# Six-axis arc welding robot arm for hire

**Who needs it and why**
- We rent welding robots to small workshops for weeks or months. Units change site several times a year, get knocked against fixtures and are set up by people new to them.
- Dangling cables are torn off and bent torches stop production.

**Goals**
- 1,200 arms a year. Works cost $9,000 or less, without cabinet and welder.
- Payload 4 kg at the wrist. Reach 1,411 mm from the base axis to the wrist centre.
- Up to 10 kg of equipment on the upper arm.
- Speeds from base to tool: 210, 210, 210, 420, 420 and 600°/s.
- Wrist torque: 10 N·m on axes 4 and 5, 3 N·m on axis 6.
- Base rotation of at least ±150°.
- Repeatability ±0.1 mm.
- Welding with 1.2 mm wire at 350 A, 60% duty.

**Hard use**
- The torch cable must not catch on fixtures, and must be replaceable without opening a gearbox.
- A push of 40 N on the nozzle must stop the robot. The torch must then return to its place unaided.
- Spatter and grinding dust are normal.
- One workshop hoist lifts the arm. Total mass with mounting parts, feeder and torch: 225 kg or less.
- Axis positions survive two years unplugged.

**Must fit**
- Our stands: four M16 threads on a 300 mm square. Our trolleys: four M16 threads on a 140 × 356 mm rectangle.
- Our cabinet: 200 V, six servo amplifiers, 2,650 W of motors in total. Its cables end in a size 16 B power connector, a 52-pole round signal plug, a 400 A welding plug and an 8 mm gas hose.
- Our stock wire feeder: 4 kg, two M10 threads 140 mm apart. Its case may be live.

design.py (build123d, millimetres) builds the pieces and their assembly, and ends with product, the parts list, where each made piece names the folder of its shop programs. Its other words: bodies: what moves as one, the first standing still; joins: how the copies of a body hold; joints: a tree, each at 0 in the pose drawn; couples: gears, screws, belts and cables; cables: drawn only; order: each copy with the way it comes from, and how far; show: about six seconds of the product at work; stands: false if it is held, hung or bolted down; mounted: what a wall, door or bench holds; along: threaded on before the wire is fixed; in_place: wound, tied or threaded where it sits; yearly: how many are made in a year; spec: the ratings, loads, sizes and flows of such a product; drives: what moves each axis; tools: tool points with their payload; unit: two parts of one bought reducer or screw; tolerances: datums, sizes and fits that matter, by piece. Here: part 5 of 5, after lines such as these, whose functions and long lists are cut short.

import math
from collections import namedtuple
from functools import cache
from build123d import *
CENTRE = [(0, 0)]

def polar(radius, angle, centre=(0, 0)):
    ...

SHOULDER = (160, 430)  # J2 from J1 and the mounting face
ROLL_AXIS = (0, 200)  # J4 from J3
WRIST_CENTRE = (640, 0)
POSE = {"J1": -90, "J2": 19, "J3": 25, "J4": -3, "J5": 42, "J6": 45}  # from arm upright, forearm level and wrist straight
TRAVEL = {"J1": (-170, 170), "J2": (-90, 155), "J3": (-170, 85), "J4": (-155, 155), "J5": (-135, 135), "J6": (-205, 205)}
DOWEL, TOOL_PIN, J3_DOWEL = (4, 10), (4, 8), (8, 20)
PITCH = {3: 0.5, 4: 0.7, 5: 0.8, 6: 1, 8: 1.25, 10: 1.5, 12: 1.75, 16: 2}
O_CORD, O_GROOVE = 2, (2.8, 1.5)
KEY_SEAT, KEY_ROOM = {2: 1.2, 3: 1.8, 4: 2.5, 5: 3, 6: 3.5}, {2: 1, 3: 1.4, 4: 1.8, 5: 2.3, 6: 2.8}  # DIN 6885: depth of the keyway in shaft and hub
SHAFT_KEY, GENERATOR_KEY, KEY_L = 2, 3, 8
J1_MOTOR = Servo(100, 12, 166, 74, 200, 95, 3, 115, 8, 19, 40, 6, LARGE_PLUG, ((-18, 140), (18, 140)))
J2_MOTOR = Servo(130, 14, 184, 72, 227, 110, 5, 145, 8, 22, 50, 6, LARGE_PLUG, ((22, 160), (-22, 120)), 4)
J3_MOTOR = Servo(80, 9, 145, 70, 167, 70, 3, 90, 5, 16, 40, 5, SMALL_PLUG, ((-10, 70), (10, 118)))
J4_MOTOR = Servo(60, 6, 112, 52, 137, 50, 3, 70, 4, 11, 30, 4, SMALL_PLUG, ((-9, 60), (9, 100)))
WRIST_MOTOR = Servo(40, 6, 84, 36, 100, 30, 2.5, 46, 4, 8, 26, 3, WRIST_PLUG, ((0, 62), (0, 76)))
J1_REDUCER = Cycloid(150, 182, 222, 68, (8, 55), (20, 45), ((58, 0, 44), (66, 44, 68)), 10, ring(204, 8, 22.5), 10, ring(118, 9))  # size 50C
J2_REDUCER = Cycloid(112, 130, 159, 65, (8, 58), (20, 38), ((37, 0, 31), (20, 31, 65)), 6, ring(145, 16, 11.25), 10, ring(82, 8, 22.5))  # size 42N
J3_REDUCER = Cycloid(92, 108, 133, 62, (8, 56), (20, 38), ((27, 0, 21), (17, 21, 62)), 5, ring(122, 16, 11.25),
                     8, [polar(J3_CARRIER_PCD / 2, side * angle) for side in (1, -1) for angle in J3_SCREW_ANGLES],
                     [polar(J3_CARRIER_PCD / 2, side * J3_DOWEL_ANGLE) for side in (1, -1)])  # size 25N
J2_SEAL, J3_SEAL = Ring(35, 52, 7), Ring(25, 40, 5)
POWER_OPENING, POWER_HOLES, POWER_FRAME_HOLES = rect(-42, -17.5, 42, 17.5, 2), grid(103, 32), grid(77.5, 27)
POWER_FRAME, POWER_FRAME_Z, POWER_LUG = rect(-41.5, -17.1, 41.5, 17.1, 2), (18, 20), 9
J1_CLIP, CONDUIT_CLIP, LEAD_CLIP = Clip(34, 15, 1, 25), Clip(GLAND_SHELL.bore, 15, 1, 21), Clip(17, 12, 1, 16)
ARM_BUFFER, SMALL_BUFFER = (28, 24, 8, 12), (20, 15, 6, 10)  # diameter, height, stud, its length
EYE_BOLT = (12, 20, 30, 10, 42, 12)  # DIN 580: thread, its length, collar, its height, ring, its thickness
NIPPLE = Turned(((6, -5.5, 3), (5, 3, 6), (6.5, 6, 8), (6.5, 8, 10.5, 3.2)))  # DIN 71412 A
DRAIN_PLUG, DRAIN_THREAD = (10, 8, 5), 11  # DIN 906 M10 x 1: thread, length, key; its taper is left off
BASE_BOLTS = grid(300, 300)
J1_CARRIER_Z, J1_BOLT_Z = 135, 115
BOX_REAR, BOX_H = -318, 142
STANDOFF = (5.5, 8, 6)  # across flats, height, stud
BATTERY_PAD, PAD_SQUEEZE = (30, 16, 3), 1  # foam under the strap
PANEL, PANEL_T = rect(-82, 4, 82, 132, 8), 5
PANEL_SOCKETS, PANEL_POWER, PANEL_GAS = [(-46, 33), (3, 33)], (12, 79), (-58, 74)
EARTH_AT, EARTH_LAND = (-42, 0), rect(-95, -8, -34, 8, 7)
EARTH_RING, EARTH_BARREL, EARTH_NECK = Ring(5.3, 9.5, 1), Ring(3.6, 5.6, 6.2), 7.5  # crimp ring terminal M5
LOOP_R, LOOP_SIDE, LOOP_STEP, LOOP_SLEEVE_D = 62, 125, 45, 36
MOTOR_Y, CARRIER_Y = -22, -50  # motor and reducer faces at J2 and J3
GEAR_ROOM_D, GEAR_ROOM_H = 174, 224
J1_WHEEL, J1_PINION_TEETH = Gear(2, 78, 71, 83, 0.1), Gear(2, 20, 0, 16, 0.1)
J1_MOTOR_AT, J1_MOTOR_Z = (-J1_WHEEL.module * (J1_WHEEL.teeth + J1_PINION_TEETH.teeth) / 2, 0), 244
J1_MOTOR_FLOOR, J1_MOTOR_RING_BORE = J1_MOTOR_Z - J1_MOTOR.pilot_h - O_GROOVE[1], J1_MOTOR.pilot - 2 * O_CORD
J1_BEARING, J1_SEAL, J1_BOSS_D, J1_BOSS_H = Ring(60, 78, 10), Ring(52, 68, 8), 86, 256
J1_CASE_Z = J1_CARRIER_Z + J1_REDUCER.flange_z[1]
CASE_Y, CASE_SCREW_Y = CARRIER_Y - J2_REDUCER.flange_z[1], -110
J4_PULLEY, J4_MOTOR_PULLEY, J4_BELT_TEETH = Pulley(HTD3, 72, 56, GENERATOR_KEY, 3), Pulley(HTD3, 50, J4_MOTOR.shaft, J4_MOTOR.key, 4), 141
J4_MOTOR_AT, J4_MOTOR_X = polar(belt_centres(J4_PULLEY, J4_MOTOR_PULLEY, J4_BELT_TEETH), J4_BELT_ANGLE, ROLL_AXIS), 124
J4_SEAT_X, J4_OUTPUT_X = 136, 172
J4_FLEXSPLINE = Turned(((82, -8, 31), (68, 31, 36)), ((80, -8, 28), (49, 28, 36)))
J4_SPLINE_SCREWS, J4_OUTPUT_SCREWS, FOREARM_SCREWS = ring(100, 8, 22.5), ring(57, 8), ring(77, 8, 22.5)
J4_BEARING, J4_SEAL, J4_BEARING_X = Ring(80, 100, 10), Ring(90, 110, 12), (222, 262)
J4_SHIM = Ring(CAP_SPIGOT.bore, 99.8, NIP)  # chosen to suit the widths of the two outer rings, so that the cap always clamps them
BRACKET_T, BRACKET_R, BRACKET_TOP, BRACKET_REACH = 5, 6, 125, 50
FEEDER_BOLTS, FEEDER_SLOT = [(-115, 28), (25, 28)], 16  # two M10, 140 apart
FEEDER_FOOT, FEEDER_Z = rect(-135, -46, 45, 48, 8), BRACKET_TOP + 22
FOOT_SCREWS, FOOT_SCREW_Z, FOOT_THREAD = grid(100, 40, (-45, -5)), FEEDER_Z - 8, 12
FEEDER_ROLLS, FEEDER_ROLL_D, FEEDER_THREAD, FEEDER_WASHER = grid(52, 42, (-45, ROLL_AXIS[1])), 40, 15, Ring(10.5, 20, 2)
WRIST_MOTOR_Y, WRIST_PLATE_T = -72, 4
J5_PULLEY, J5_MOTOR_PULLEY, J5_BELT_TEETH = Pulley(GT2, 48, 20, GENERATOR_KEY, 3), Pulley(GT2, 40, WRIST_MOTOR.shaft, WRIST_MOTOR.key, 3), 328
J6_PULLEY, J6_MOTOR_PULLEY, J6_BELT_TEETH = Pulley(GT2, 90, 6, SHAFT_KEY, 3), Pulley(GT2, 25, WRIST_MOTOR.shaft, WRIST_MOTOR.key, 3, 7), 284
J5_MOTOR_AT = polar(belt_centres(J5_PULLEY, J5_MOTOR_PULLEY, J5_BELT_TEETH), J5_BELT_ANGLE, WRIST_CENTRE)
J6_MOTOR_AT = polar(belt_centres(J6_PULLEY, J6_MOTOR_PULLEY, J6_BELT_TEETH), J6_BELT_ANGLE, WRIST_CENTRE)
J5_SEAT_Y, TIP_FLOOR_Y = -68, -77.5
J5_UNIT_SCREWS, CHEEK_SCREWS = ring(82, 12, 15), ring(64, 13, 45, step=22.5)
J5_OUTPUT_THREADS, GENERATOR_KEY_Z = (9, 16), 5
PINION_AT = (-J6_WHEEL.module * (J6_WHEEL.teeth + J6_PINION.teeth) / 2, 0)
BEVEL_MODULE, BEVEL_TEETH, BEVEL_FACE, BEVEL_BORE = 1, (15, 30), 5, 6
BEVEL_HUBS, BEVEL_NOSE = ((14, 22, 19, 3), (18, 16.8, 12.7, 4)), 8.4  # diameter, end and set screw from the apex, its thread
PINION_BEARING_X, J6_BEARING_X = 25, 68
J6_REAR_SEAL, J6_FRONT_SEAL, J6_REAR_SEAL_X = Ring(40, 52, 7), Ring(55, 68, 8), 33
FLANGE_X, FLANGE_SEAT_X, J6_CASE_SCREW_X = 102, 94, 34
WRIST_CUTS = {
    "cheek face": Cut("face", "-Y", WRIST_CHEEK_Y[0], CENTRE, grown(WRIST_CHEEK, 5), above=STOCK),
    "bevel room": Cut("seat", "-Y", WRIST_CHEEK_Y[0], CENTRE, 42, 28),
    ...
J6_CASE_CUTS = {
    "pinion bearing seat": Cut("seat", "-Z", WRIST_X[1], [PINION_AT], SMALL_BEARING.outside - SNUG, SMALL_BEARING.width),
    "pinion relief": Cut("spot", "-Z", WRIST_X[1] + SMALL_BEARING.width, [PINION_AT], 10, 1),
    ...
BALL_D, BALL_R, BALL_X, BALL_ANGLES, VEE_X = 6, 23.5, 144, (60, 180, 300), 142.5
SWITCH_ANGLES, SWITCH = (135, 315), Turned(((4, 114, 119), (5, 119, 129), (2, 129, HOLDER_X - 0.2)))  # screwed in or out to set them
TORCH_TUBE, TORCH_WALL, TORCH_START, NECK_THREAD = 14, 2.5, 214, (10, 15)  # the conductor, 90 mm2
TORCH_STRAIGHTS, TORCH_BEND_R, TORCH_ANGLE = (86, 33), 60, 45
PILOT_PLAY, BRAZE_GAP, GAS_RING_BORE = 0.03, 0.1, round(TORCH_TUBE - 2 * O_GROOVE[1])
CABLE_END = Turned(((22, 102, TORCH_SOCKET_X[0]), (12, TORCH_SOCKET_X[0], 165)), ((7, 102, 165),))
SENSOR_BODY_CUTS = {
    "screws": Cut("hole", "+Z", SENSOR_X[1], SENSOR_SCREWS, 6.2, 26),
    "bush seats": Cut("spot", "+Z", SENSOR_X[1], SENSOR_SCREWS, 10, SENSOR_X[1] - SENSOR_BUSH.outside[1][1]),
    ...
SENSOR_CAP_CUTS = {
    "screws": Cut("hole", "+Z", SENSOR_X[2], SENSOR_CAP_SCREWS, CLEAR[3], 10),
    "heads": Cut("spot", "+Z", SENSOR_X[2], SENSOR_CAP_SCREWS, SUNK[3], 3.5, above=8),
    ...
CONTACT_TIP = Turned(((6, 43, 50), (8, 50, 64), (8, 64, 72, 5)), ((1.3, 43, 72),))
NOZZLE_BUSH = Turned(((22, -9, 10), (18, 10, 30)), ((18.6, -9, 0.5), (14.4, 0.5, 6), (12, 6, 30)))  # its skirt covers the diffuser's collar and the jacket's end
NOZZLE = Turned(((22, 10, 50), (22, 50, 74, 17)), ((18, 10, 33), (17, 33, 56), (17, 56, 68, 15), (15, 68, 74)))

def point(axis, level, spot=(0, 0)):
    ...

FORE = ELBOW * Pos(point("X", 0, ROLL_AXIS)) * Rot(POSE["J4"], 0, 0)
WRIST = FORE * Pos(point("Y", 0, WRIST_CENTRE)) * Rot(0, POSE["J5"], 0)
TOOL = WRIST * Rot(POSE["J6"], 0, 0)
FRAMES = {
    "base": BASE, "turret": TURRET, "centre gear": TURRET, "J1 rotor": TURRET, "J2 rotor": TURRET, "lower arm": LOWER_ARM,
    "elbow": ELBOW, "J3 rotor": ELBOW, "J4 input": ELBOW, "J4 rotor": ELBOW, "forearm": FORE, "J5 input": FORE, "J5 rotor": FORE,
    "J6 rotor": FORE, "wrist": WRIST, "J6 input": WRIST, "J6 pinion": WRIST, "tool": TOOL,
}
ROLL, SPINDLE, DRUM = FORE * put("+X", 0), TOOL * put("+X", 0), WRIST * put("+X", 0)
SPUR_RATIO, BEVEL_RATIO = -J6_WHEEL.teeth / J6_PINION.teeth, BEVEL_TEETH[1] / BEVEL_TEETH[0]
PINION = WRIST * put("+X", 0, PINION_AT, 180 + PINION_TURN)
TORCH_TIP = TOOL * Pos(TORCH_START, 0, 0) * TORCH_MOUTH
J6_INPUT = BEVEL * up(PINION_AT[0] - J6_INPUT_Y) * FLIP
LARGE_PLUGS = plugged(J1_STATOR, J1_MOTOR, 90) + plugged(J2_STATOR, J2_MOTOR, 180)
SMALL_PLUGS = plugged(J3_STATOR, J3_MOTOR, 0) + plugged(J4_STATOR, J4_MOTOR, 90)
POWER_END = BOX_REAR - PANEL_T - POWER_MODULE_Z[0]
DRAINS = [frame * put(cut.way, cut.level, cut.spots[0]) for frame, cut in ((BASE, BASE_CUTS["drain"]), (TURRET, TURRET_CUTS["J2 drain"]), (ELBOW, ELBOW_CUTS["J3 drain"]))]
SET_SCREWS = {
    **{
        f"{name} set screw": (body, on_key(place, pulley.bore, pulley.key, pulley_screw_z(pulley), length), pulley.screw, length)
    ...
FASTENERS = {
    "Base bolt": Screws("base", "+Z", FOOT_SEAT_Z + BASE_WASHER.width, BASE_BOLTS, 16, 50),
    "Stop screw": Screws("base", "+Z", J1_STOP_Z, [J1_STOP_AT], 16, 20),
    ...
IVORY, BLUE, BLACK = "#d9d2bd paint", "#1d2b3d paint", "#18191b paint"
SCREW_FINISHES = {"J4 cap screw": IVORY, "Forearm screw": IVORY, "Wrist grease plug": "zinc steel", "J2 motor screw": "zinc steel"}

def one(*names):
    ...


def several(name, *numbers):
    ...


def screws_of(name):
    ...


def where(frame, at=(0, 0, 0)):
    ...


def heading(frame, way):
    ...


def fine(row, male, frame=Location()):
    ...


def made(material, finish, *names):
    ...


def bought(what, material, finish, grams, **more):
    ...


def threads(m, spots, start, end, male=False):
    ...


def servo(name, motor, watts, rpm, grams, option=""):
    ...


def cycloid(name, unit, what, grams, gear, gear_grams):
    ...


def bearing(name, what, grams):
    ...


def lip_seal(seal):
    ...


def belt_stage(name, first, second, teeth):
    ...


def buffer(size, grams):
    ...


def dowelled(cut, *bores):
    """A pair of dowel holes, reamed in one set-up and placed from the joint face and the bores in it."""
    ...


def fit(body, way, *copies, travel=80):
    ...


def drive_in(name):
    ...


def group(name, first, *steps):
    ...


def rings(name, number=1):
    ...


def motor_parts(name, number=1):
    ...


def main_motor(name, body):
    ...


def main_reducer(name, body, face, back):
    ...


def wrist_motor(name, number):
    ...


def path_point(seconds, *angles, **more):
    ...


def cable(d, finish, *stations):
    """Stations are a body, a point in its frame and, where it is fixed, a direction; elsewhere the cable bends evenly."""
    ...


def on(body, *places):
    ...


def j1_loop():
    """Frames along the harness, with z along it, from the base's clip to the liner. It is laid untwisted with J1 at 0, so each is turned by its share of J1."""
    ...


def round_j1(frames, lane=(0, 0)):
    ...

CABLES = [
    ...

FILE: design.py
    cable(3.6, "#9bb52a plastic",  # protective earth, from the power plug's frame
          *on("base", ((BOX_REAR - PANEL_T - POWER_FRAME_Z[0], 47, PANEL_POWER[1]), "+X"), ((POWER_END, 47, PANEL_POWER[1]), "+X"), (-140, 8, 84),
              ((EARTH_AT[0] - EARTH_NECK - EARTH_BARREL.width, 0, J1_BOLT_Z - 2.9), "+X"))),
    cable(4, "steel",  # the liner, which leads the wire on from the torch cable to the contact tip; the gas flows round it
          *on("tool", ((CABLE_END.outside[0][1], 0, 0), "+X"), ((TORCH_START + TORCH_STRAIGHTS[0], 0, 0), "+X"), *(
              (where(TOOL.inverse() * TORCH_TIP, (0, 0, z)), point("Y", 0, polar(1, TORCH_ANGLE))) for z in (-TORCH_STRAIGHTS[1], CONTACT_TIP.outside[0][1])))),
    cable(LOOP_SLEEVE_D, "grey plastic", *round_j1(j1_loop()[2:-5])),  # a loose wrap-round fabric sleeve keeps the J1 loop off the cast wall and the floor
]

# The five reducers have the main sizes of their class; flanges and bolt circles are laid out for this robot
J4_UNIT = "strain wave reducer, large-bore cup unit 32, sealed, 50 to 1, 53 N m, bore 49"
J5_UNIT = "strain wave reducer, flat hollow unit 20 with crossed roller bearing, 50 to 1, 17 N m"
FEEDER_UNIT = "robot wire feeder, four rolls, 22 m/min, 42 V, with gas valve and insulating foot"
J1_RATIO, MAIN_RATIO, WAVE_RATIO = 32.54, 125, 50
LINKS = {
    "base": one("Riser plate", "Base"),
    "turret": one("Turret", "J1 reducer case", "J1 pilot O-ring", "J1 bearing outer ring", "J1 lip seal", "J1 motor O-ring", "J1 motor stator", "J1 liner", "Harness bracket", "Turret clip", "Turret cover", "Conduit elbow", "Lead clip", "Grease nipple",
                  "J2 reducer carrier", "J2 face O-ring", "J2 lip seal", "J2 motor stator") + several("Transport sleeve", 1, 2) + several("Eye bolt", 1, 2) + several("Large plug", 1, 2, 3, 4) + several("Drain plug", 2),
    "centre gear": one("J1 centre gear", "J1 bearing inner ring"),
    "J1 rotor": one("J1 motor rotor", "J1 pinion", "Pinion washer"),
    "J2 rotor": one("J2 motor rotor", "J2 input gear"),
    "lower arm": one("Lower arm", "J2 reducer case", "J2 pilot O-ring", "J3 reducer case", "J3 pilot O-ring", "Lower arm cover")
    + several("Arm buffer", 1, 2, 3, 4) + several("P-clip", 1, 2) + several("Grease nipple", 2, 3),
    "elbow": one("Elbow housing", "J3 reducer carrier", "J3 face O-ring", "J3 lip seal", "J3 motor stator", "J4 motor stator", "J4 motor plate", "J4 belt", "J4 circular spline", "J4 outer spacer",
                 "J4 shim", "J4 bearing cap", "J4 lip seal", "Belt cover", "J4 guide tube", "J4 liner", "J3 pressure ring", "J3 stop", "Feeder bracket", "Wire feeder", "Feeder foot", "Conduit gland")
    + several("Drain plug", 3) + several("J3 dowel", 1, 2) + several("Small plug", 1, 2, 3, 4) + several("J4 bearing outer ring", 1, 2) + several("Feeder washer", 1, 2),
    "J3 rotor": one("J3 motor rotor", "J3 input gear"),
    "J4 input": one("J4 wave generator", "J4 pulley"),
    "J4 rotor": one("J4 motor rotor", "J4 motor pulley"),
    "forearm": one("Forearm", "J4 flexspline", "J4 input seal", "J4 shaft", "J4 inner spacer", "J4 lock nut", "Forearm cover", "J5 belt", "J6 belt", "J5 reducer housing")
    + several("J4 bearing inner ring", 1, 2) + several("Wrist motor stator", 1, 2) + several("Wrist motor plate", 1, 2) + several("Wrist plug", 1, 2, 3, 4) + one("Small buffer", "Wrist grommet", "Motor box plug"),
    "J5 input": one("J5 wave generator", "J5 pulley") + several("Small bearing outer ring", 1, 2),
    "J5 rotor": one("Wrist motor rotor", "J5 motor pulley"),
    "J6 rotor": one("J6 motor pulley") + several("Wrist motor rotor", 2),
    "wrist": one("Wrist housing", "J5 reducer output", "Pinion bearing outer ring", "J6 bearing case", "J6 eccentric", "J6 retainer", "J6 bearing outer ring", "J6 rear lip seal", "J6 front lip seal")
    + several("Small bearing outer ring", 3) + several("Dowel", 1, 2),
    "J6 input": one("J6 input shaft", "J6 pulley", "Pulley spacer", "Bevel pinion", "Bevel shim") + several("Small bearing inner ring", 1, 2) + several("Shaft key", 1, 2),
    "J6 pinion": one("J6 pinion shaft", "Bevel wheel", "Pinion bearing inner ring") + several("Small bearing inner ring", 3) + several("Bevel shim", 2) + several("Shaft key", 3),
    "tool": one("J6 spindle", "J6 cable sleeve", "J6 bearing inner ring", "Tool flange", "Insulator", "Sensor body", "Sensor switch", "Sensor spring", "Torch holder", "Sensor cap", "Sensor boot",
                "Torch neck", "Neck sleeve", "Neck jacket", "Gas diffuser", "Contact tip", "Nozzle bush", "Gas nozzle", "Torch socket", "Torch cable end", "Gas O-ring", "Sensor plate",
                "Neck pin", "Neck shank", "Neck nut", "Nut cover")
    + several("Tool dowel", 1, 2) + several("Insulating bush", 1, 2, 3, 4) + several("Dowel", 3, 4, 5, 6) + several("Sensor switch", 2) + several("Sensor ball", 1, 2, 3),
}
# name, on, moves, a point of the axis and its direction in the frame of the moving body
HINGES = [
    ("J1", "base", "turret", (0, 0, J1_CASE_Z - 10), "+Z"),
    ("J2", "turret", "lower arm", (0, CASE_Y + 10, 0), "+Y"),
    ("J3", "lower arm", "elbow", (0, CASE_Y + 10, 0), "+Y"),
    ("J4", "elbow", "forearm", (J4_BEARING_X[1], 0, 0), "+X"),
    ("J5", "forearm", "wrist", (0, J5_SEAT_Y + 6, 0), "+Y"),
    ("J6", "wrist", "tool", (J6_BEARING_X, 0, 0), "+X"),
    ("centre gear", "turret", "centre gear", (0, 0, GEAR_ROOM_H), "+Z"),
    ("J1 rotor", "turret", "J1 rotor", point("Z", J1_MOTOR_Z, J1_MOTOR_AT), "+Z"),
    ("J2 rotor", "lower arm", "J2 rotor", point("Y", MOTOR_Y, SHOULDER), "+Y"),
    ("J3 rotor", "elbow", "J3 rotor", (0, MOTOR_Y, 0), "+Y"),
    ("J4 input", "elbow", "J4 input", point("X", J4_SEAT_X - 12, ROLL_AXIS), "+X"),
    ("J4 rotor", "elbow", "J4 rotor", point("X", J4_MOTOR_X, J4_MOTOR_AT), "+X"),
    ("J5 input", "forearm", "J5 input", point("Y", J5_SEAT_Y - 5, WRIST_CENTRE), "+Y"),
    ("J5 rotor", "forearm", "J5 rotor", point("Y", WRIST_MOTOR_Y, J5_MOTOR_AT), "+Y"),
    ("J6 pinion", "wrist", "J6 pinion", point("X", PINION_BEARING_X, PINION_AT), "+X"),
    ("J6 input", "wrist", "J6 input", (0, J5_SEAT_Y, 0), "+Y"),
    ("J6 rotor", "forearm", "J6 rotor", point("Y", WRIST_MOTOR_Y, J6_MOTOR_AT), "+Y"),
]

product = {
    "name": "Six-axis arc welding robot",
    "yearly": 1200,
    "pieces": {
        **made("ductile iron", BLUE, "Base"),
        **made("ductile iron", IVORY, "Turret"),
        **made("aluminium A356", IVORY, "Lower arm", "Elbow housing", "Belt cover", "Forearm", "Forearm cover", "Wrist housing"),  # all but the covers are T6
        **made("mild steel S235", "#26282b paint", "Riser plate", "Feeder bracket"),
        **made("mild steel S235", BLUE, "Connector plate", "Battery lid"),
        **made("mild steel S235", IVORY, "Turret cover", "Lower arm cover"),
        **made("mild steel S235", "zinc steel", "J4 motor plate", "Wrist motor plate", "Battery strap"),
        **made("steel C45", "blackened steel", "J1 cable tube", "J3 pressure ring", "J3 stop", "J4 inner spacer", "J4 outer spacer", "J4 lock nut", "J6 eccentric"),
        **made("alloy steel 42CrMo4", "blackened steel", "J4 shaft", "Tool flange"),
        **made("hardened shaft steel", "ground steel", "J6 input shaft"),
        **made("alloy steel 42CrMo4", "ground steel", "J6 pinion shaft", "J6 spindle"),
        **made("case-hardening steel 16MnCr5", "ground steel", "J1 pinion", "Sensor plate"),
        **made("aluminium 6061-T6", IVORY, "J4 bearing cap", "J6 bearing case"),
        **made("aluminium 6061-T6", "aluminium", "J6 retainer", "Sensor cap"),
        **made("acetal (POM)", "black plastic", "J1 liner", "J4 guide tube", "J4 liner", "J6 cable sleeve"),
        **made("aluminium 6061-T6", BLACK, "Sensor body"),
        **made("phenolic laminate", "#1c1a19 plastic", "Insulator", "Torch holder", "Nut cover"),
        **made("spring steel", "spring steel", "Sensor spring"),
        **made("rubber CR", "black rubber", "Sensor boot"),
        **made("stainless steel 304", "#6f655b steel", "Neck jacket"),
        **made("brass C360", "brass", "Gas diffuser", "Torch socket", "Neck shank", "Neck nut"),
        **made("copper", "copper", "Torch neck", "Gas nozzle"),
        **made("FR4", "green", "Battery board"),
        **made("mild steel S235", "zinc steel", "Harness bracket"),
        **servo("J1", J1_MOTOR, 750, (3000, 5000), 5500, ", and an oil seal on its shaft"), **servo("J2", J2_MOTOR, 1000, (2000, 5000), 9000), **servo("J3", J3_MOTOR, 500, (3000, 5000), 3200),
        **servo("J4", J4_MOTOR, 200, (3000, 6000), 1400), **servo("Wrist", WRIST_MOTOR, 100, (3000, 6000), 640),
        **cycloid("J1", J1_REDUCER, "cycloidal reducer, hollow size 50C, 32.54 to 1, 490 N m, with centre gear", 14600, "centre gear", 1800),
        **cycloid("J2", J2_REDUCER, "cycloidal reducer, size 42N, 126 to 1, 412 N m, with input gear", 6300, "input gear", 300),
        **cycloid("J3", J3_REDUCER, "cycloidal reducer, size 25N, 126 to 1, 245 N m, with input gear", 3800, "input gear", 150),
        "J4 circular spline": bought(J4_UNIT, "alloy steel", "grey steel", 820),
        "J4 flexspline": bought(J4_UNIT, "alloy steel", "bright steel", 230, threads=threads(4, J4_OUTPUT_SCREWS, *J4_FLEXSPLINE.inside[1][:0:-1])),
        "J4 wave generator": bought(J4_UNIT, "alloy steel", "ground steel", 450),
        "J4 input seal": bought(J4_UNIT, "rubber", "black rubber", 8),
        "J5 reducer housing": bought(J5_UNIT, "alloy steel", "grey steel", 300),
        "J5 reducer output": bought(J5_UNIT, "alloy steel", "bright steel", 330, threads=threads(3, CHEEK_SCREWS, *J5_OUTPUT_THREADS[::-1])),
        "J5 wave generator": bought(J5_UNIT, "alloy steel", "ground steel", 110),
        **belt_stage("J4", J4_PULLEY, J4_MOTOR_PULLEY, J4_BELT_TEETH),
        **belt_stage("J5", J5_PULLEY, J5_MOTOR_PULLEY, J5_BELT_TEETH),
        **belt_stage("J6", J6_PULLEY, J6_MOTOR_PULLEY, J6_BELT_TEETH),
        **{
            name: bought(f"precision bevel gear, module 1, {teeth} teeth, 2 to 1, hardened, lapped as a pair, bore 6 with keyway 2 P9", "steel C45", "blackened steel", grams,
                         threads=[{"male": False, "d": m, "pitch": PITCH[m], "from": [hub / 2, 0, z], "to": [BEVEL_BORE / 2 + KEY_ROOM[SHAFT_KEY], 0, z]}])
            for name, teeth, (hub, _, z, m), grams in zip(("Bevel pinion", "Bevel wheel"), BEVEL_TEETH, BEVEL_HUBS, (8, 24))
        },
        **bearing("J1 bearing", "thin section bearing 60 x 78 x 10, radial, 11.4 kN", 103),
        **bearing("J4 bearing", "angular contact ball bearing 71816, 80 x 100 x 10, 25 degrees, matched for preload, 14 kN", 150),
        **bearing("J6 bearing", "crossed roller bearing 50 x 66 x 8, slim, 7.2 kN", 80),
        **bearing("Pinion bearing", "BEARING 688", 4),
        **bearing("Small bearing", "BEARING 686", 3),
        "J1 lip seal": lip_seal(J1_SEAL), "J2 lip seal": lip_seal(J2_SEAL), "J3 lip seal": lip_seal(J3_SEAL), "J4 lip seal": lip_seal(J4_SEAL),
        "J6 rear lip seal": lip_seal(J6_REAR_SEAL), "J6 front lip seal": lip_seal(J6_FRONT_SEAL),
        "Arm buffer": buffer(ARM_BUFFER, 35), "Small buffer": buffer(SMALL_BUFFER, 13),
        "Stop sleeve": bought("rubber sleeve 23 x 30 x 16, 90 Shore A", "rubber", "black rubber", 6),
        "Earth terminal": bought("crimp ring terminal M5, bare, 4-6 mm2, protective earth", "copper", "tin", 1.4),
        "Eye bolt": bought("eye bolt DIN580 M12, 340 kg, steel C15E, zinc-plated", "steel", "zinc steel", 163, threads=threads(12, CENTRE, 0, -EYE_BOLT[1], True)),

        "Grease nipple": bought("straight cone-head lubricator M6", "steel", "zinc steel", 3, threads=threads(6, CENTRE, 0, NIPPLE.outside[0][1], True)),
        "Drain plug": bought("taper screw plug DIN906 M10x1, steel, hexagon socket 5", "steel", "blackened steel", 4, threads=[fine((DRAIN_PLUG[0], 0, -DRAIN_PLUG[1]), True)]),
        "Gas coupling": bought("gas hose coupling M12, for 8 mm hose", "brass", "brass", 40, threads=threads(12, CENTRE, 0, -PANEL_T, True)),
        "Standoff": bought("brass board pillar M3, 8 high with a stud of 6", "brass", "brass", 2,
                           threads=threads(3, CENTRE, 0, -STANDOFF[2], True) + threads(3, CENTRE, STANDOFF[1], STANDOFF[1] - STANDOFF[2])),
        **{name: bought(f"P-clip {size.bundle} mm, band {size.band} wide, rubber-lined steel, M5", "steel", "zinc steel", grams)
           for name, size, grams in (("Base clip", J1_CLIP, 18), ("Turret clip", J1_CLIP, 18), ("P-clip", CONDUIT_CLIP, 15), ("Lead clip", LEAD_CLIP, 8))},
        "Power socket": bought("bulkhead housing for a rectangular heavy-duty connector, size 16 B", "aluminium", "#8d9194 paint", 110,
                               threads=threads(3, POWER_FRAME_HOLES, POWER_FRAME_Z[0], 0)),
        "Signal socket": bought("flanged round feed-through socket, keyed, 52 poles, 60 V 5 A", "aluminium", "aluminium", 110),
        "Welding socket": bought("flanged feed-through welding current socket, insulated, 400 A", "PA6-GF30", "black plastic", 160),
        "Power plug": bought("modular connector insert, size 16 B, keyed: hinged frame with earth, two crimp modules of 3 x 40 A + 4 x 10 A, two of 12 x 10 A, 250 V", "PC", "#b9b8b2 plastic", 130),
        "Signal plug": bought("round cable plug, keyed, latching, 52 poles, 60 V 5 A", "PA6", "black plastic", 40),
        "Welding plug": bought("welding cable plug, insulated, bayonet, 50 to 70 mm2, 400 A", "brass", "black rubber", 120),
        "Conduit gland": bought("flanged conduit gland 28 with a cord grip, no contacts", "PA6", "black plastic", 20),
        "Conduit elbow": bought("flanged conduit gland 28, 90 degree bend, with a cord grip, no contacts", "PA6", "black plastic", 38),
        "Wrist plug": bought("low angled servo plug, keyed, latching, 250 V 5 A", "PA6", "black plastic", 2),
        "Wrist grommet": bought("slit cable entry grommet 40 x 24, for four leads of 4.5", "rubber", "black rubber", 8),
        "Motor box plug": bought("rubber blanking plug for a hole of 20", "rubber", "black rubber", 3),
        "Neck sleeve": bought("braided glass insulating sleeve, silicone-coated, 14 x 1, 4 kV, 250 C", "silicone", "white plastic", 11),
        "Nozzle bush": bought("MIG nozzle insulator, glass-bonded mica for 500 C, with brass threads M12 x 1 and M18 x 1", "ceramic", "#d8d2c4 plastic", 18,
                              threads=[fine(NOZZLE_BUSH.inside[2], False), fine(NOZZLE_BUSH.outside[1], True)]),
        "Large plug": bought("angled servo plug size 23, keyed, 630 V 28 A", "zinc", "#2b2e33 paint", 110),
        "Small plug": bought("angled servo plug size 12, keyed, 250 V 10 A", "PA6", "black plastic", 10),
        "Battery": bought("lithium battery pack 3.6 V 7.8 Ah, three primary ER14505 cells with protection diodes, fuse, lead and plug", "steel", "#2a8f86 plastic", 58),
        "Battery pad": bought("self-adhesive EPDM foam pad {} x {} x {}".format(*BATTERY_PAD), "foam", "black rubber", 0.2),
        "Wire feeder": bought(FEEDER_UNIT, "aluminium", BLACK, 3500, threads=threads(5, FOOT_SCREWS, FEEDER_Z, FEEDER_Z + FOOT_THREAD)),
        "Feeder foot": bought(FEEDER_UNIT, "phenolic laminate", "#1c1a19 plastic", 500, threads=threads(10, FEEDER_BOLTS, BRACKET_TOP, BRACKET_TOP + FEEDER_THREAD)),
        "Insulating bush": bought("insulating shoulder washer for M4, glass-epoxy, sleeve 6 x 5.8, collar 9.5 x 2", "FR4", "#b7b27a plastic", 0.4),
        "Sensor switch": bought("plunger switch with M5 body, normally closed, opens at 0.3, stroke 5.5, 24 V 20 mA", "stainless steel", "bright steel", 2,
                                threads=threads(5, CENTRE, *SWITCH.outside[1][:0:-1], True)),
        "Torch cable end": bought("crimped end of the coaxial torch cable, M12, 350 A, with an insulating sleeve that holds the sensor's terminals", "brass", "brass", 90,
                                  threads=threads(12, CENTRE, *CABLE_END.outside[1][1:], True)),
        "J1 motor O-ring": {"bought": f"ORING {J1_MOTOR_RING_BORE}x{O_CORD}"},
        "Gas O-ring": {"bought": f"ORING {GAS_RING_BORE}x{O_CORD}"},
        "Contact tip": bought("MIG contact tip M6 for 1.2 wire, CuCrZr", "copper", "copper", 9, threads=threads(6, CENTRE, *CONTACT_TIP.outside[0][:0:-1], True)),
        "Transport sleeve": bought("spacer sleeve 14 x 10.5 x 12", "steel", "blackened steel", 6),
        "Pulley spacer": bought("spacer ring 6.1 x 8 x 2", "steel", "bright steel", 0.4),
        "Bevel shim": bought("shim ring 6.1 x 8, chosen from 0.1 to 0.3", "steel", "bright steel", 0.03),
        "J4 shim": bought(f"shim ring {J4_SHIM.bore} x {J4_SHIM.outside}, chosen from 0.1 to 0.8", "steel", "bright steel", 1.4),
        "Shaft key": bought(f"parallel key DIN6885 A {SHAFT_KEY} x {SHAFT_KEY} x {KEY_L}, steel C45", "steel C45", "bright steel", 0.24),
        "Pinion washer": bought("shaft end washer 6.4 x 24 x 2", "steel", "blackened steel", 7),
        "Base washer": {"bought": "ISO7089 M16", "finish": "blackened steel"},
        "Feeder washer": {"bought": "ISO7089 M10"},
        **{name: {"bought": "ISO2338 {}x{}".format(*size)} for name, size in (("Dowel", DOWEL), ("Tool dowel", TOOL_PIN), ("Neck pin", TOOL_PIN), ("J3 dowel", J3_DOWEL))},
        "Sensor ball": {"bought": f"BALL {BALL_D}"},
        **{name: {"bought": f"{screws.standard} M{screws.m}x{screws.length}", "finish": SCREW_FINISHES.get(name, "blackened steel")} for name, screws in FASTENERS.items()},
        **{name: {"bought": f"ISO4026 M{m}x{length}", "finish": "blackened steel"} for name, (_, _, m, length) in SET_SCREWS.items()},
    },
    "bodies": {
        body: copies + [copy for name, screws in FASTENERS.items() if screws.body == body for copy in screws_of(name)] + one(*(name for name in SET_SCREWS if SET_SCREWS[name][0] == body))
        for body, copies in LINKS.items()
    },
    # Screws, set screws and switches go in with thread locker, and the wrist's faces and pilots with sealant; neither is listed
    # Seals and dowels are sold oversize, the balls' seats are reamed 0.02 small, and inner rings are a js5 push fit: all are drawn at their nominal size
    "joins": [
        *([*one(*pair), "press"] for pair in (
            ("J1 cable tube", "Base"), ("J1 bearing outer ring", "Turret"), ("J1 bearing inner ring", "J1 centre gear"), ("J1 lip seal", "Turret"), ("J2 lip seal", "Turret"),
            ("J3 lip seal", "Elbow housing"), ("J4 lip seal", "J4 bearing cap"), ("J6 rear lip seal", "Wrist housing"), ("J6 front lip seal", "J6 retainer"),
            ("Pinion bearing outer ring", "Wrist housing"), ("Pinion bearing inner ring", "J6 pinion shaft"), ("Sensor boot", "Sensor cap"), ("Stop sleeve", "Stop screw"),
            ("J1 liner", "Turret"), ("Wrist grommet", "Forearm"), ("Tool dowel", "Tool flange"), ("Torch holder", "Sensor plate"), ("Torch socket", "Torch holder"),
            ("Motor box plug", "Forearm"), ("Neck pin", "Torch socket"), ("Signal plug", "Signal socket"), ("Welding plug", "Welding socket"),
        )),
        *([f"Small bearing outer ring-{k}", seat, "press"] for k, seat in ((1, "J5 wave generator-1"), (2, "J5 wave generator-1"), (3, "J6 bearing case-1"))),
        *([f"Small bearing inner ring-{k}", seat, "press"] for k, seat in ((1, "J6 input shaft-1"), (2, "J6 input shaft-1"), (3, "J6 pinion shaft-1"))),
        *([f"Dowel-{k}", seat, "press"] for k, seat in ((1, "Wrist housing-1"), (2, "Wrist housing-1"), (3, "J6 spindle-1"), (4, "Sensor cap-1"), (5, "Sensor body-1"), (6, "Sensor body-1"))),
        *([dowel, "J3 reducer carrier-1", "press"] for dowel in several("J3 dowel", 1, 2)),
        *([f"Shaft key-{k}", seat, "press"] for k, seat in ((1, "J6 input shaft-1"), (2, "J6 input shaft-1"), (3, "J6 pinion shaft-1"))),
        *([ball, "Sensor cap-1", "press"] for ball in several("Sensor ball", 1, 2, 3)),
        *([f"Wrist plug-{k + 1}", f"Wrist motor stator-{1 + k // 2}", "press"] for k in range(4)),
        *([f"{size} plug-{k + 1}", f"J{first + k // 2} motor stator-1", "press"] for size, first in (("Large", 1), ("Small", 3)) for k in range(4)),
        [*one("J6 cable sleeve", "J6 spindle"), "snap"],
        ["Tool dowel-2", "Sensor body-1", "press"],
        [*one("Neck shank", "Torch neck"), "solder"],  # silver braze, by torch
        [*one("Battery pad", "Battery strap"), "glue"],
    ],
    "tolerances": {
        "Wrist housing": dowelled(WRIST_CUTS["dowels"], *CENTRE, PINION_AT), "J6 bearing case": dowelled(J6_CASE_CUTS["dowels"], *CENTRE, PINION_AT),
        "Sensor body": dowelled(SENSOR_BODY_CUTS["cap dowels"], *CENTRE), "Sensor cap": dowelled(SENSOR_CAP_CUTS["dowels"], *CENTRE),
    },
    "joints": [
        {"name": name, "type": "hinge", "on": on, "moves": moves, "at": where(FRAMES[moves], at), "axis": heading(FRAMES[moves], way),
         **({"range": [end - POSE[name] for end in TRAVEL[name]]} if name in TRAVEL else {})}
        for name, on, moves, at, way in HINGES
    ],
    "couples": [
        {"follows": "centre gear", "drive": "J1", "ratio": -J1_RATIO, "between": one("J1 centre gear", "J1 reducer carrier"), "unit": True},
        {"follows": "J1 rotor", "drive": "centre gear", "ratio": -J1_WHEEL.teeth / J1_PINION_TEETH.teeth, "between": one("J1 pinion", "J1 centre gear")},
        {"follows": "J2 rotor", "drive": "J2", "ratio": -MAIN_RATIO - 1, "between": one("J2 input gear", "J2 reducer carrier"), "unit": True},
        {"follows": "J3 rotor", "drive": "J3", "ratio": MAIN_RATIO, "between": one("J3 input gear", "J3 reducer carrier"), "unit": True},
        {"follows": "J4 input", "drive": "J4", "ratio": -WAVE_RATIO, "between": one("J4 wave generator", "J4 flexspline"), "unit": True},
        {"follows": "J4 rotor", "drive": "J4 input", "between": one("J4 motor pulley", "J4 pulley"), "belt": "J4 belt-1"},
        {"follows": "J5 input", "drive": "J5", "ratio": -WAVE_RATIO, "between": one("J5 wave generator", "J5 reducer output"), "unit": True},
        {"follows": "J5 rotor", "drive": "J5 input", "between": one("J5 motor pulley", "J5 pulley"), "belt": "J5 belt-1"},
        {"follows": "J6 pinion", "drive": "J6", "ratio": SPUR_RATIO, "between": one("J6 pinion shaft", "J6 spindle")},
        {"follows": "J6 input", "drive": "J6 pinion", "ratio": BEVEL_RATIO, "between": one("Bevel pinion", "Bevel wheel")},
        {"follows": "J6 rotor", "drive": "J6 input", "between": one("J6 motor pulley", "J6 pulley"), "belt": "J6 belt-1"},
    ],
    # Motor torque x ratio x 0.8 (cycloidal) or 0.75 (strain wave), or what the reducer or the belt bears if that is less.
    "drives": [
        {"joint": "J1", "by": motor_parts("J1"), "rated": 240, "peak": 700, "speed": 210, "brake": True},  # 2.39 N m x 127
        {"joint": "J2", "by": motor_parts("J2"), "rated": 412, "peak": 1029, "speed": 210, "brake": True},  # 4.77 N m x 125
        {"joint": "J3", "by": motor_parts("J3"), "rated": 159, "peak": 477, "speed": 210, "brake": True},  # 1.59 N m x 125
        {"joint": "J4", "by": motor_parts("J4"), "rated": 18, "peak": 54, "speed": 420, "brake": True},  # (0.64 N m x 1.44, less 0.4 to turn the unit idle) x 50
        {"joint": "J5", "by": motor_parts("Wrist", 1), "rated": 14, "peak": 39, "speed": 420, "brake": True},  # 0.32 N m x 60
        {"joint": "J6", "by": motor_parts("Wrist", 2), "rated": 5, "peak": 9, "speed": 600, "brake": True, "with": "J5"},
    ],
    "tools": [{"on": "Tool flange-1", "at": where(TOOL, (FLANGE_X, 0, 0)), "payload_kg": 4}],
    # Supply, all from the cabinet, whose two-channel stop circuit cuts the amplifiers and lets the brakes close:
    #   200 V three-phase from six amplifiers at the power socket; peak 14 A (J1), 20 A (J2), 9 A (J3), 5 A (J4), 3 A (J5, J6)
    #   24 V 2.5 A from the brake outputs, two cores in each motor's power lead
    #   5 V 0.7 A and a serial line from each amplifier's encoder input, at the signal socket, in each motor's encoder lead
    #   3.6 V 0.3 mA from the battery through its board to the signal socket, and on in the encoder leads
    #   24 V 20 mA from the safety input to the shock sensor's two switches: signal lead, conduit, feeder lead, torch cable, switch leads
    #   42 V 5 A and 24 V 0.3 A from the welder to the feeder's motor and gas valve: power lead, conduit, feeder lead
    #   350 A at 60% duty from the welder: welding socket and plug, welding lead, feeder, torch cable, its end, socket, neck, diffuser, contact tip
    #   protective earth from the power socket to its own screw in the base, and by a core of each power lead to the motors and their links
    # J1 and J2 have leads of their own from the base; those of J3 to J6 leave the conduit at the elbow.
    # The harness comes finished and has no contacts between its ends: the power plug's modules, 37 across corners, and then the two
    # round plugs are passed down the J1 liner one by one. The modules go out through their housing and are clipped into the frame there.
    # The turret's clip and its bracket come on the harness. With J1 at 0 the loop is laid from below, each lead is let untwist, and the base's clip is closed on it.
    "cables": CABLES,
    # Sleeve, nut, jacket and cover are threaded on the neck while it is straight, and the three tubes are bent as one; each has its own bending program
    # The cover is slid forward on the jacket while a spanner tightens the nut, and then screwed home; they go in with the neck
    # The J6 input shaft is pressed into its first bearing against a tube in the wave generator's bore; the second follows under a ram that bears on both its rings.
    # The pinion shaft is pressed into its bearing against a forked anvil in the empty bevel room; the bevel wheel then comes in from the side and is pushed on its key.
    "order": [
        {"put": ["Base-1"]},
        fit("base", "-Z", "J1 cable tube", travel=280), drive_in("Stop screw"), fit("base", "+Z", "Stop sleeve"), fit("base", "-Z", "Earth terminal"), drive_in("Earth screw"),
        main_reducer("J1", "turret", "-Z", "+Z"),
        group("turret", one("Turret"), fit("turret", "-Z", *rings("J1 bearing"), travel=100), fit("turret", "-Z", "J1 centre gear", travel=100), fit("turret", "+Z", "J1 lip seal", travel=100),
              fit("turret", "-Z", "@J1 reducer"), drive_in("J1 case screw"),
              fit("turret", "+Z", "Grease nipple", *several("Eye bolt", 1, 2)), fit("turret", "+Y", *several("Transport sleeve", 1, 2)), drive_in("Transport screw")),
        fit("base", "+Z", "@turret", travel=160), drive_in("J1 carrier screw"), fit("turret", "+Z", "J1 liner", travel=170),
        group("J1 motor", motor_parts("J1"), fit("turret", "-Z", "J1 pinion"), fit("turret", "-Z", "Pinion washer"), drive_in("J1 pinion screw"), drive_in("J1 pinion set screw")),
        fit("turret", "+Z", "J1 motor O-ring"), fit("turret", "+Z", "@J1 motor", travel=150), drive_in("J1 motor screw"),
        fit("turret", "+Y", "J2 lip seal"), main_reducer("J2", "turret", "+Y", "-Y"), fit("turret", "-Y", "@J2 reducer"), drive_in("J2 carrier screw"),
        fit("lower arm", "-Y", "Lower arm"), drive_in("J2 case screw"), *main_motor("J2", "turret"),
        main_reducer("J3", "elbow", "+Y", "-Y"), fit("elbow", "+Y", "@J3 reducer"), drive_in("J3 case screw"), fit("elbow", "+Y", *several("J3 dowel", 1, 2)),
        fit("lower arm", "+X", *several("Arm buffer", 1, 2)), fit("lower arm", "-X", "Arm buffer-3"), fit("lower arm", "+Z", "Arm buffer-4"), fit("lower arm", "-Y", *several("Grease nipple", 2, 3)),
        *(drive_in(f"{name} buffer set screw") for name in ("Lower", "Upper", "Rear", "Ledge")),
        fit("elbow", "+Y", "Elbow housing"), fit("elbow", "+Y", "J3 lip seal"), fit("elbow", "+Y", "J3 pressure ring"), drive_in("J3 carrier screw"), *main_motor("J3", "elbow"),
        fit("elbow", "-Y", "J3 stop"), drive_in("J3 stop screw"), *(fit(place, "+Z", f"Drain plug-{k}", travel=20) for k, place in enumerate(DRAINS, 1)),
        group("J4 reducer", one("J4 circular spline", "J4 flexspline", "J4 wave generator", "J4 input seal"), fit("elbow", "-X", "J4 pulley"), drive_in("J4 pulley set screw")),
        fit("elbow", "-X", "@J4 reducer"), drive_in("J4 reducer screw"),
        group("J4 shaft", one("J4 shaft"), fit("elbow", "-X", *rings("J4 bearing", 2), travel=220), fit("elbow", "-X", "J4 inner spacer", "J4 outer spacer", travel=220),
              fit("elbow", "-X", *rings("J4 bearing"), travel=220), fit("elbow", "-X", "J4 lock nut"), drive_in("J4 nut set screw")),
        fit("elbow", "+X", "@J4 shaft", travel=220), drive_in("J4 output screw"),
        fit("elbow", "+X", "J4 shim"), fit("elbow", "+X", "J4 bearing cap"), drive_in("J4 cap screw"), fit("elbow", "+X", "J4 lip seal"),
        fit("elbow", "+X", *motor_parts("J4")), fit("elbow", "-X", "J4 motor plate"), drive_in("J4 motor screw"),
        fit("elbow", "-X", "J4 motor pulley"), drive_in("J4 motor pulley set screw"), {"put": ["J4 belt-1"], "in_place": "wound"},
        fit("elbow", "-X", "Belt cover"), drive_in("Belt cover screw"), fit("elbow", "-X", "J4 guide tube", travel=120), fit("elbow", "-X", "J4 liner", travel=230), drive_in("J4 tube screw"),
        fit("forearm", "+X", "Forearm"), drive_in("Forearm screw"),
        {"put": ["Wrist grommet-1"], "path": [[travel * v for v in heading(FORE, way)] for way, travel in (("-Z", 40), ("+Y", 150))]},
        group("J6 input", one("J6 input shaft"), fit(J6_INPUT, "+X", "Shaft key-2"), fit("forearm", "+Y", "Bevel pinion"), drive_in("Bevel pinion set screw"), fit("forearm", "-Y", "Bevel shim")),
        group("J5 reducer", one("J5 reducer housing", "J5 reducer output", "J5 wave generator"), fit("forearm", "+Y", *rings("Small bearing")), fit("forearm", "+Y", "@J6 input"),
              fit("forearm", "-Y", *rings("Small bearing", 2)), fit("forearm", "-Y", "J5 pulley"), drive_in("J5 pulley set screw"),
              fit("forearm", "-Y", "Pulley spacer"), fit(J6_INPUT, "+X", "Shaft key"), fit("forearm", "-Y", "J6 pulley"), drive_in("J6 pulley set screw")),
        fit("forearm", "+Y", "@J5 reducer"), drive_in("J5 unit screw"), fit("forearm", "+Y", "Small buffer"),
        group("J6 spindle", one("J6 spindle"), fit("wrist", "-X", "J6 cable sleeve")),
        group("J6 pinion", one("J6 pinion shaft"), fit("wrist", "-X", "Bevel shim-2"), fit(PINION, "+X", "Shaft key-3")),
        group("J6 case", one("J6 bearing case"), fit("wrist", "-X", *rings("Small bearing", 3))),
        group("wrist", one("Wrist housing"), fit("wrist", "+X", "J6 rear lip seal", *several("Dowel", 1, 2)), fit("wrist", "+X", *rings("Pinion bearing")), fit("wrist", "+X", "@J6 pinion"),
              {"put": ["Bevel wheel-1"], "path": [[travel * v for v in heading(WRIST, way)] for way, travel in (("-X", 12), ("-Y", 60))]},
              drive_in("Bevel wheel set screw"), fit("wrist", "+X", "@J6 spindle"), fit("wrist", "+X", "@J6 case"), drive_in("J6 case screw"),
              fit("wrist", "+X", "J6 eccentric"), fit("wrist", "+X", *rings("J6 bearing")), fit("wrist", "+X", "J6 retainer"), drive_in("Retainer screw"), fit("wrist", "+X", "J6 front lip seal"),
              fit("wrist", "+X", "Dowel-3"), fit("wrist", "+X", "Tool flange"), drive_in("Flange screw"), fit("wrist", "+X", "Tool dowel"), drive_in("Wrist grease plug")),
        fit("wrist", "+Y", "@wrist"), drive_in("Cheek screw"),
        *wrist_motor("J5", 1), *wrist_motor("J6", 2), drive_in("Motor plate screw"), {"put": ["J5 belt-1"], "in_place": "wound"}, {"put": ["J6 belt-1"], "in_place": "wound"},
        fit("forearm", "-Y", "Forearm cover"), drive_in("Forearm cover screw"), fit("forearm", "+Y", "Motor box plug", travel=20),
        group("harness bracket", one("Harness bracket"), fit("turret", "-X", "Turret clip"), drive_in("Turret clip screw")),
        fit("turret", "+Z", "@harness bracket", travel=40), drive_in("Harness bracket screw"),
        group("panel", one("Connector plate"), fit("base", "-X", "Gas coupling", "Power socket", "Signal socket", "Welding socket"), drive_in("Socket screw"), drive_in("Power socket screw"),
              fit("base", "-X", "Power plug"), drive_in("Power plug screw"), fit("base", "+X", "Signal plug", "Welding plug")),
        fit("base", "-X", "@panel"), drive_in("Connector plate screw"), {"put": ["Base clip-1"], "path": [[0, 0, -10], [25, 0, 0], [0, 0, -80]]}, drive_in("Base clip screw"),
        fit("base", "-Z", "Riser plate"), *({"put": [f"{name}-{k}"], "path": [[0, 0, 70], [2 * u, 0, 0]]} for name in ("Base washer", "Base bolt") for k, (u, _) in enumerate(BASE_BOLTS, 1)),
        *(fit(place, "+Z", f"Large plug-{k}", travel=12) for k, place in enumerate(LARGE_PLUGS, 1)),
        fit("turret", "+Z", "Turret cover", travel=40), drive_in("Turret cover screw"), fit("turret", "+Z", "Conduit elbow", travel=30), drive_in("Turret gland screw"),
        fit("turret", "+Z", "Lead clip", travel=30), drive_in("Lead clip screw"),
        fit("lower arm", "-Y", *several("P-clip", 1, 2)), drive_in("Clip screw"), fit("lower arm", "-Y", "Lower arm cover"), drive_in("Arm cover screw"),
        fit("elbow", "-Y", "Conduit gland"), drive_in("Elbow gland screw"),
        *(fit(place, "+Z", f"Small plug-{k}", travel=12) for k, place in enumerate(SMALL_PLUGS, 1)),
        fit("base", "+Z", *several("Standoff", 1, 2, 3, 4)), fit("base", "+Z", "Battery board", "Battery"), drive_in("Board screw"),
        group("strap", one("Battery strap"), fit("base", "-Z", "Battery pad")), fit("base", "+Z", "@strap"), drive_in("Strap screw"), fit("base", "+Z", "Battery lid", travel=30), drive_in("Lid screw"),
        group("feeder", one("Wire feeder", "Feeder foot"), drive_in("Feeder foot screw")),
        fit("elbow", "+Y", "Feeder bracket", travel=200), drive_in("Bracket screw"), fit("elbow", "+Z", "@feeder"),
        fit("elbow", "-Z", *several("Feeder washer", 1, 2), travel=20), drive_in("Feeder bolt"),
        group("sensor body", one("Sensor body"), fit("tool", "-X", "Tool dowel-2"), fit("tool", "+X", *several("Insulating bush", 1, 2, 3, 4))),
        fit("tool", "+X", "Insulator"), fit("tool", "+X", "@sensor body"), drive_in("Sensor screw"), fit("tool", "+X", *several("Sensor switch", 1, 2), "Sensor spring", *several("Dowel", 5, 6)),
        group("socket", one("Torch socket"), fit(SPINDLE, "+X", "Neck pin")),
        group("holder", one("Torch holder"), fit("tool", "+X", "@socket"), fit("tool", "-X", "Sensor plate"), fit("tool", "-X", "Torch cable end")),
        group("sensor cap", one("Sensor cap"), fit("tool", "-X", *several("Sensor ball", 1, 2, 3)), fit(SPINDLE, "+X", "Dowel-4")),
        fit("tool", "+X", "@holder"), fit("tool", "+X", "@sensor cap", travel=130), drive_in("Sensor cap screw"),
        group("torch", one("Torch neck"), fit("tool", "-X", "Neck shank"), {"put": ["Neck sleeve-1"], "along": "Torch neck-1"}, {"put": ["Neck nut-1"], "along": "Neck sleeve-1"},
              {"put": ["Neck jacket-1"], "along": "Neck sleeve-1"}, {"put": ["Nut cover-1"], "along": "Neck jacket-1"}, fit("tool", "-X", "Gas O-ring"),
              *(fit(TORCH_TIP, "+Z", name, travel=100) for name in ("Gas diffuser", "Contact tip", "Nozzle bush", "Gas nozzle"))),
        fit("tool", "+X", "@torch", travel=130), {"put": ["Sensor boot-1"], "along": "Nut cover-1"},
    ],
    "show": [
        path_point(0.7, -1, 7, -10, 6, -1, 0, steady=True), path_point(0.7, -2, 14, -20, 12, -2, 0, steady=True),
        path_point(0.4, 2, 4, -13, 9, 3, 6),
        path_point(1.2, 25, 3, -13, 34, -2, -212), path_point(0.4, 29, 6, -9, 35, -9, -204),
        path_point(0.8, 33, -4, 4, 36, -13, -201, steady=True), path_point(0.8, 38, -14, 15, 36, -16, -198, steady=True),
        path_point(0.7, 20, -22, -6, -25, 30, -100), path_point(0.8, 0, 0, 0, 0, 0, 0),
    ],
    "stands": False,
    "mounted": ["Riser plate-1"],
    "spec": {
        "grams": 170000 + 26000 + 4000 + 1300,
        "volts": 200,
        "watts": 2650,
        "flows": [{"of": "shielding gas", "bar": 0.1, "in": where(TOOL, (CABLE_END.inside[0][1] + 5, 0, 0)), "out": where(TORCH_TIP, (5.5, 0, NOZZLE.inside[-1][1])), "bore": 2}],
    },
}
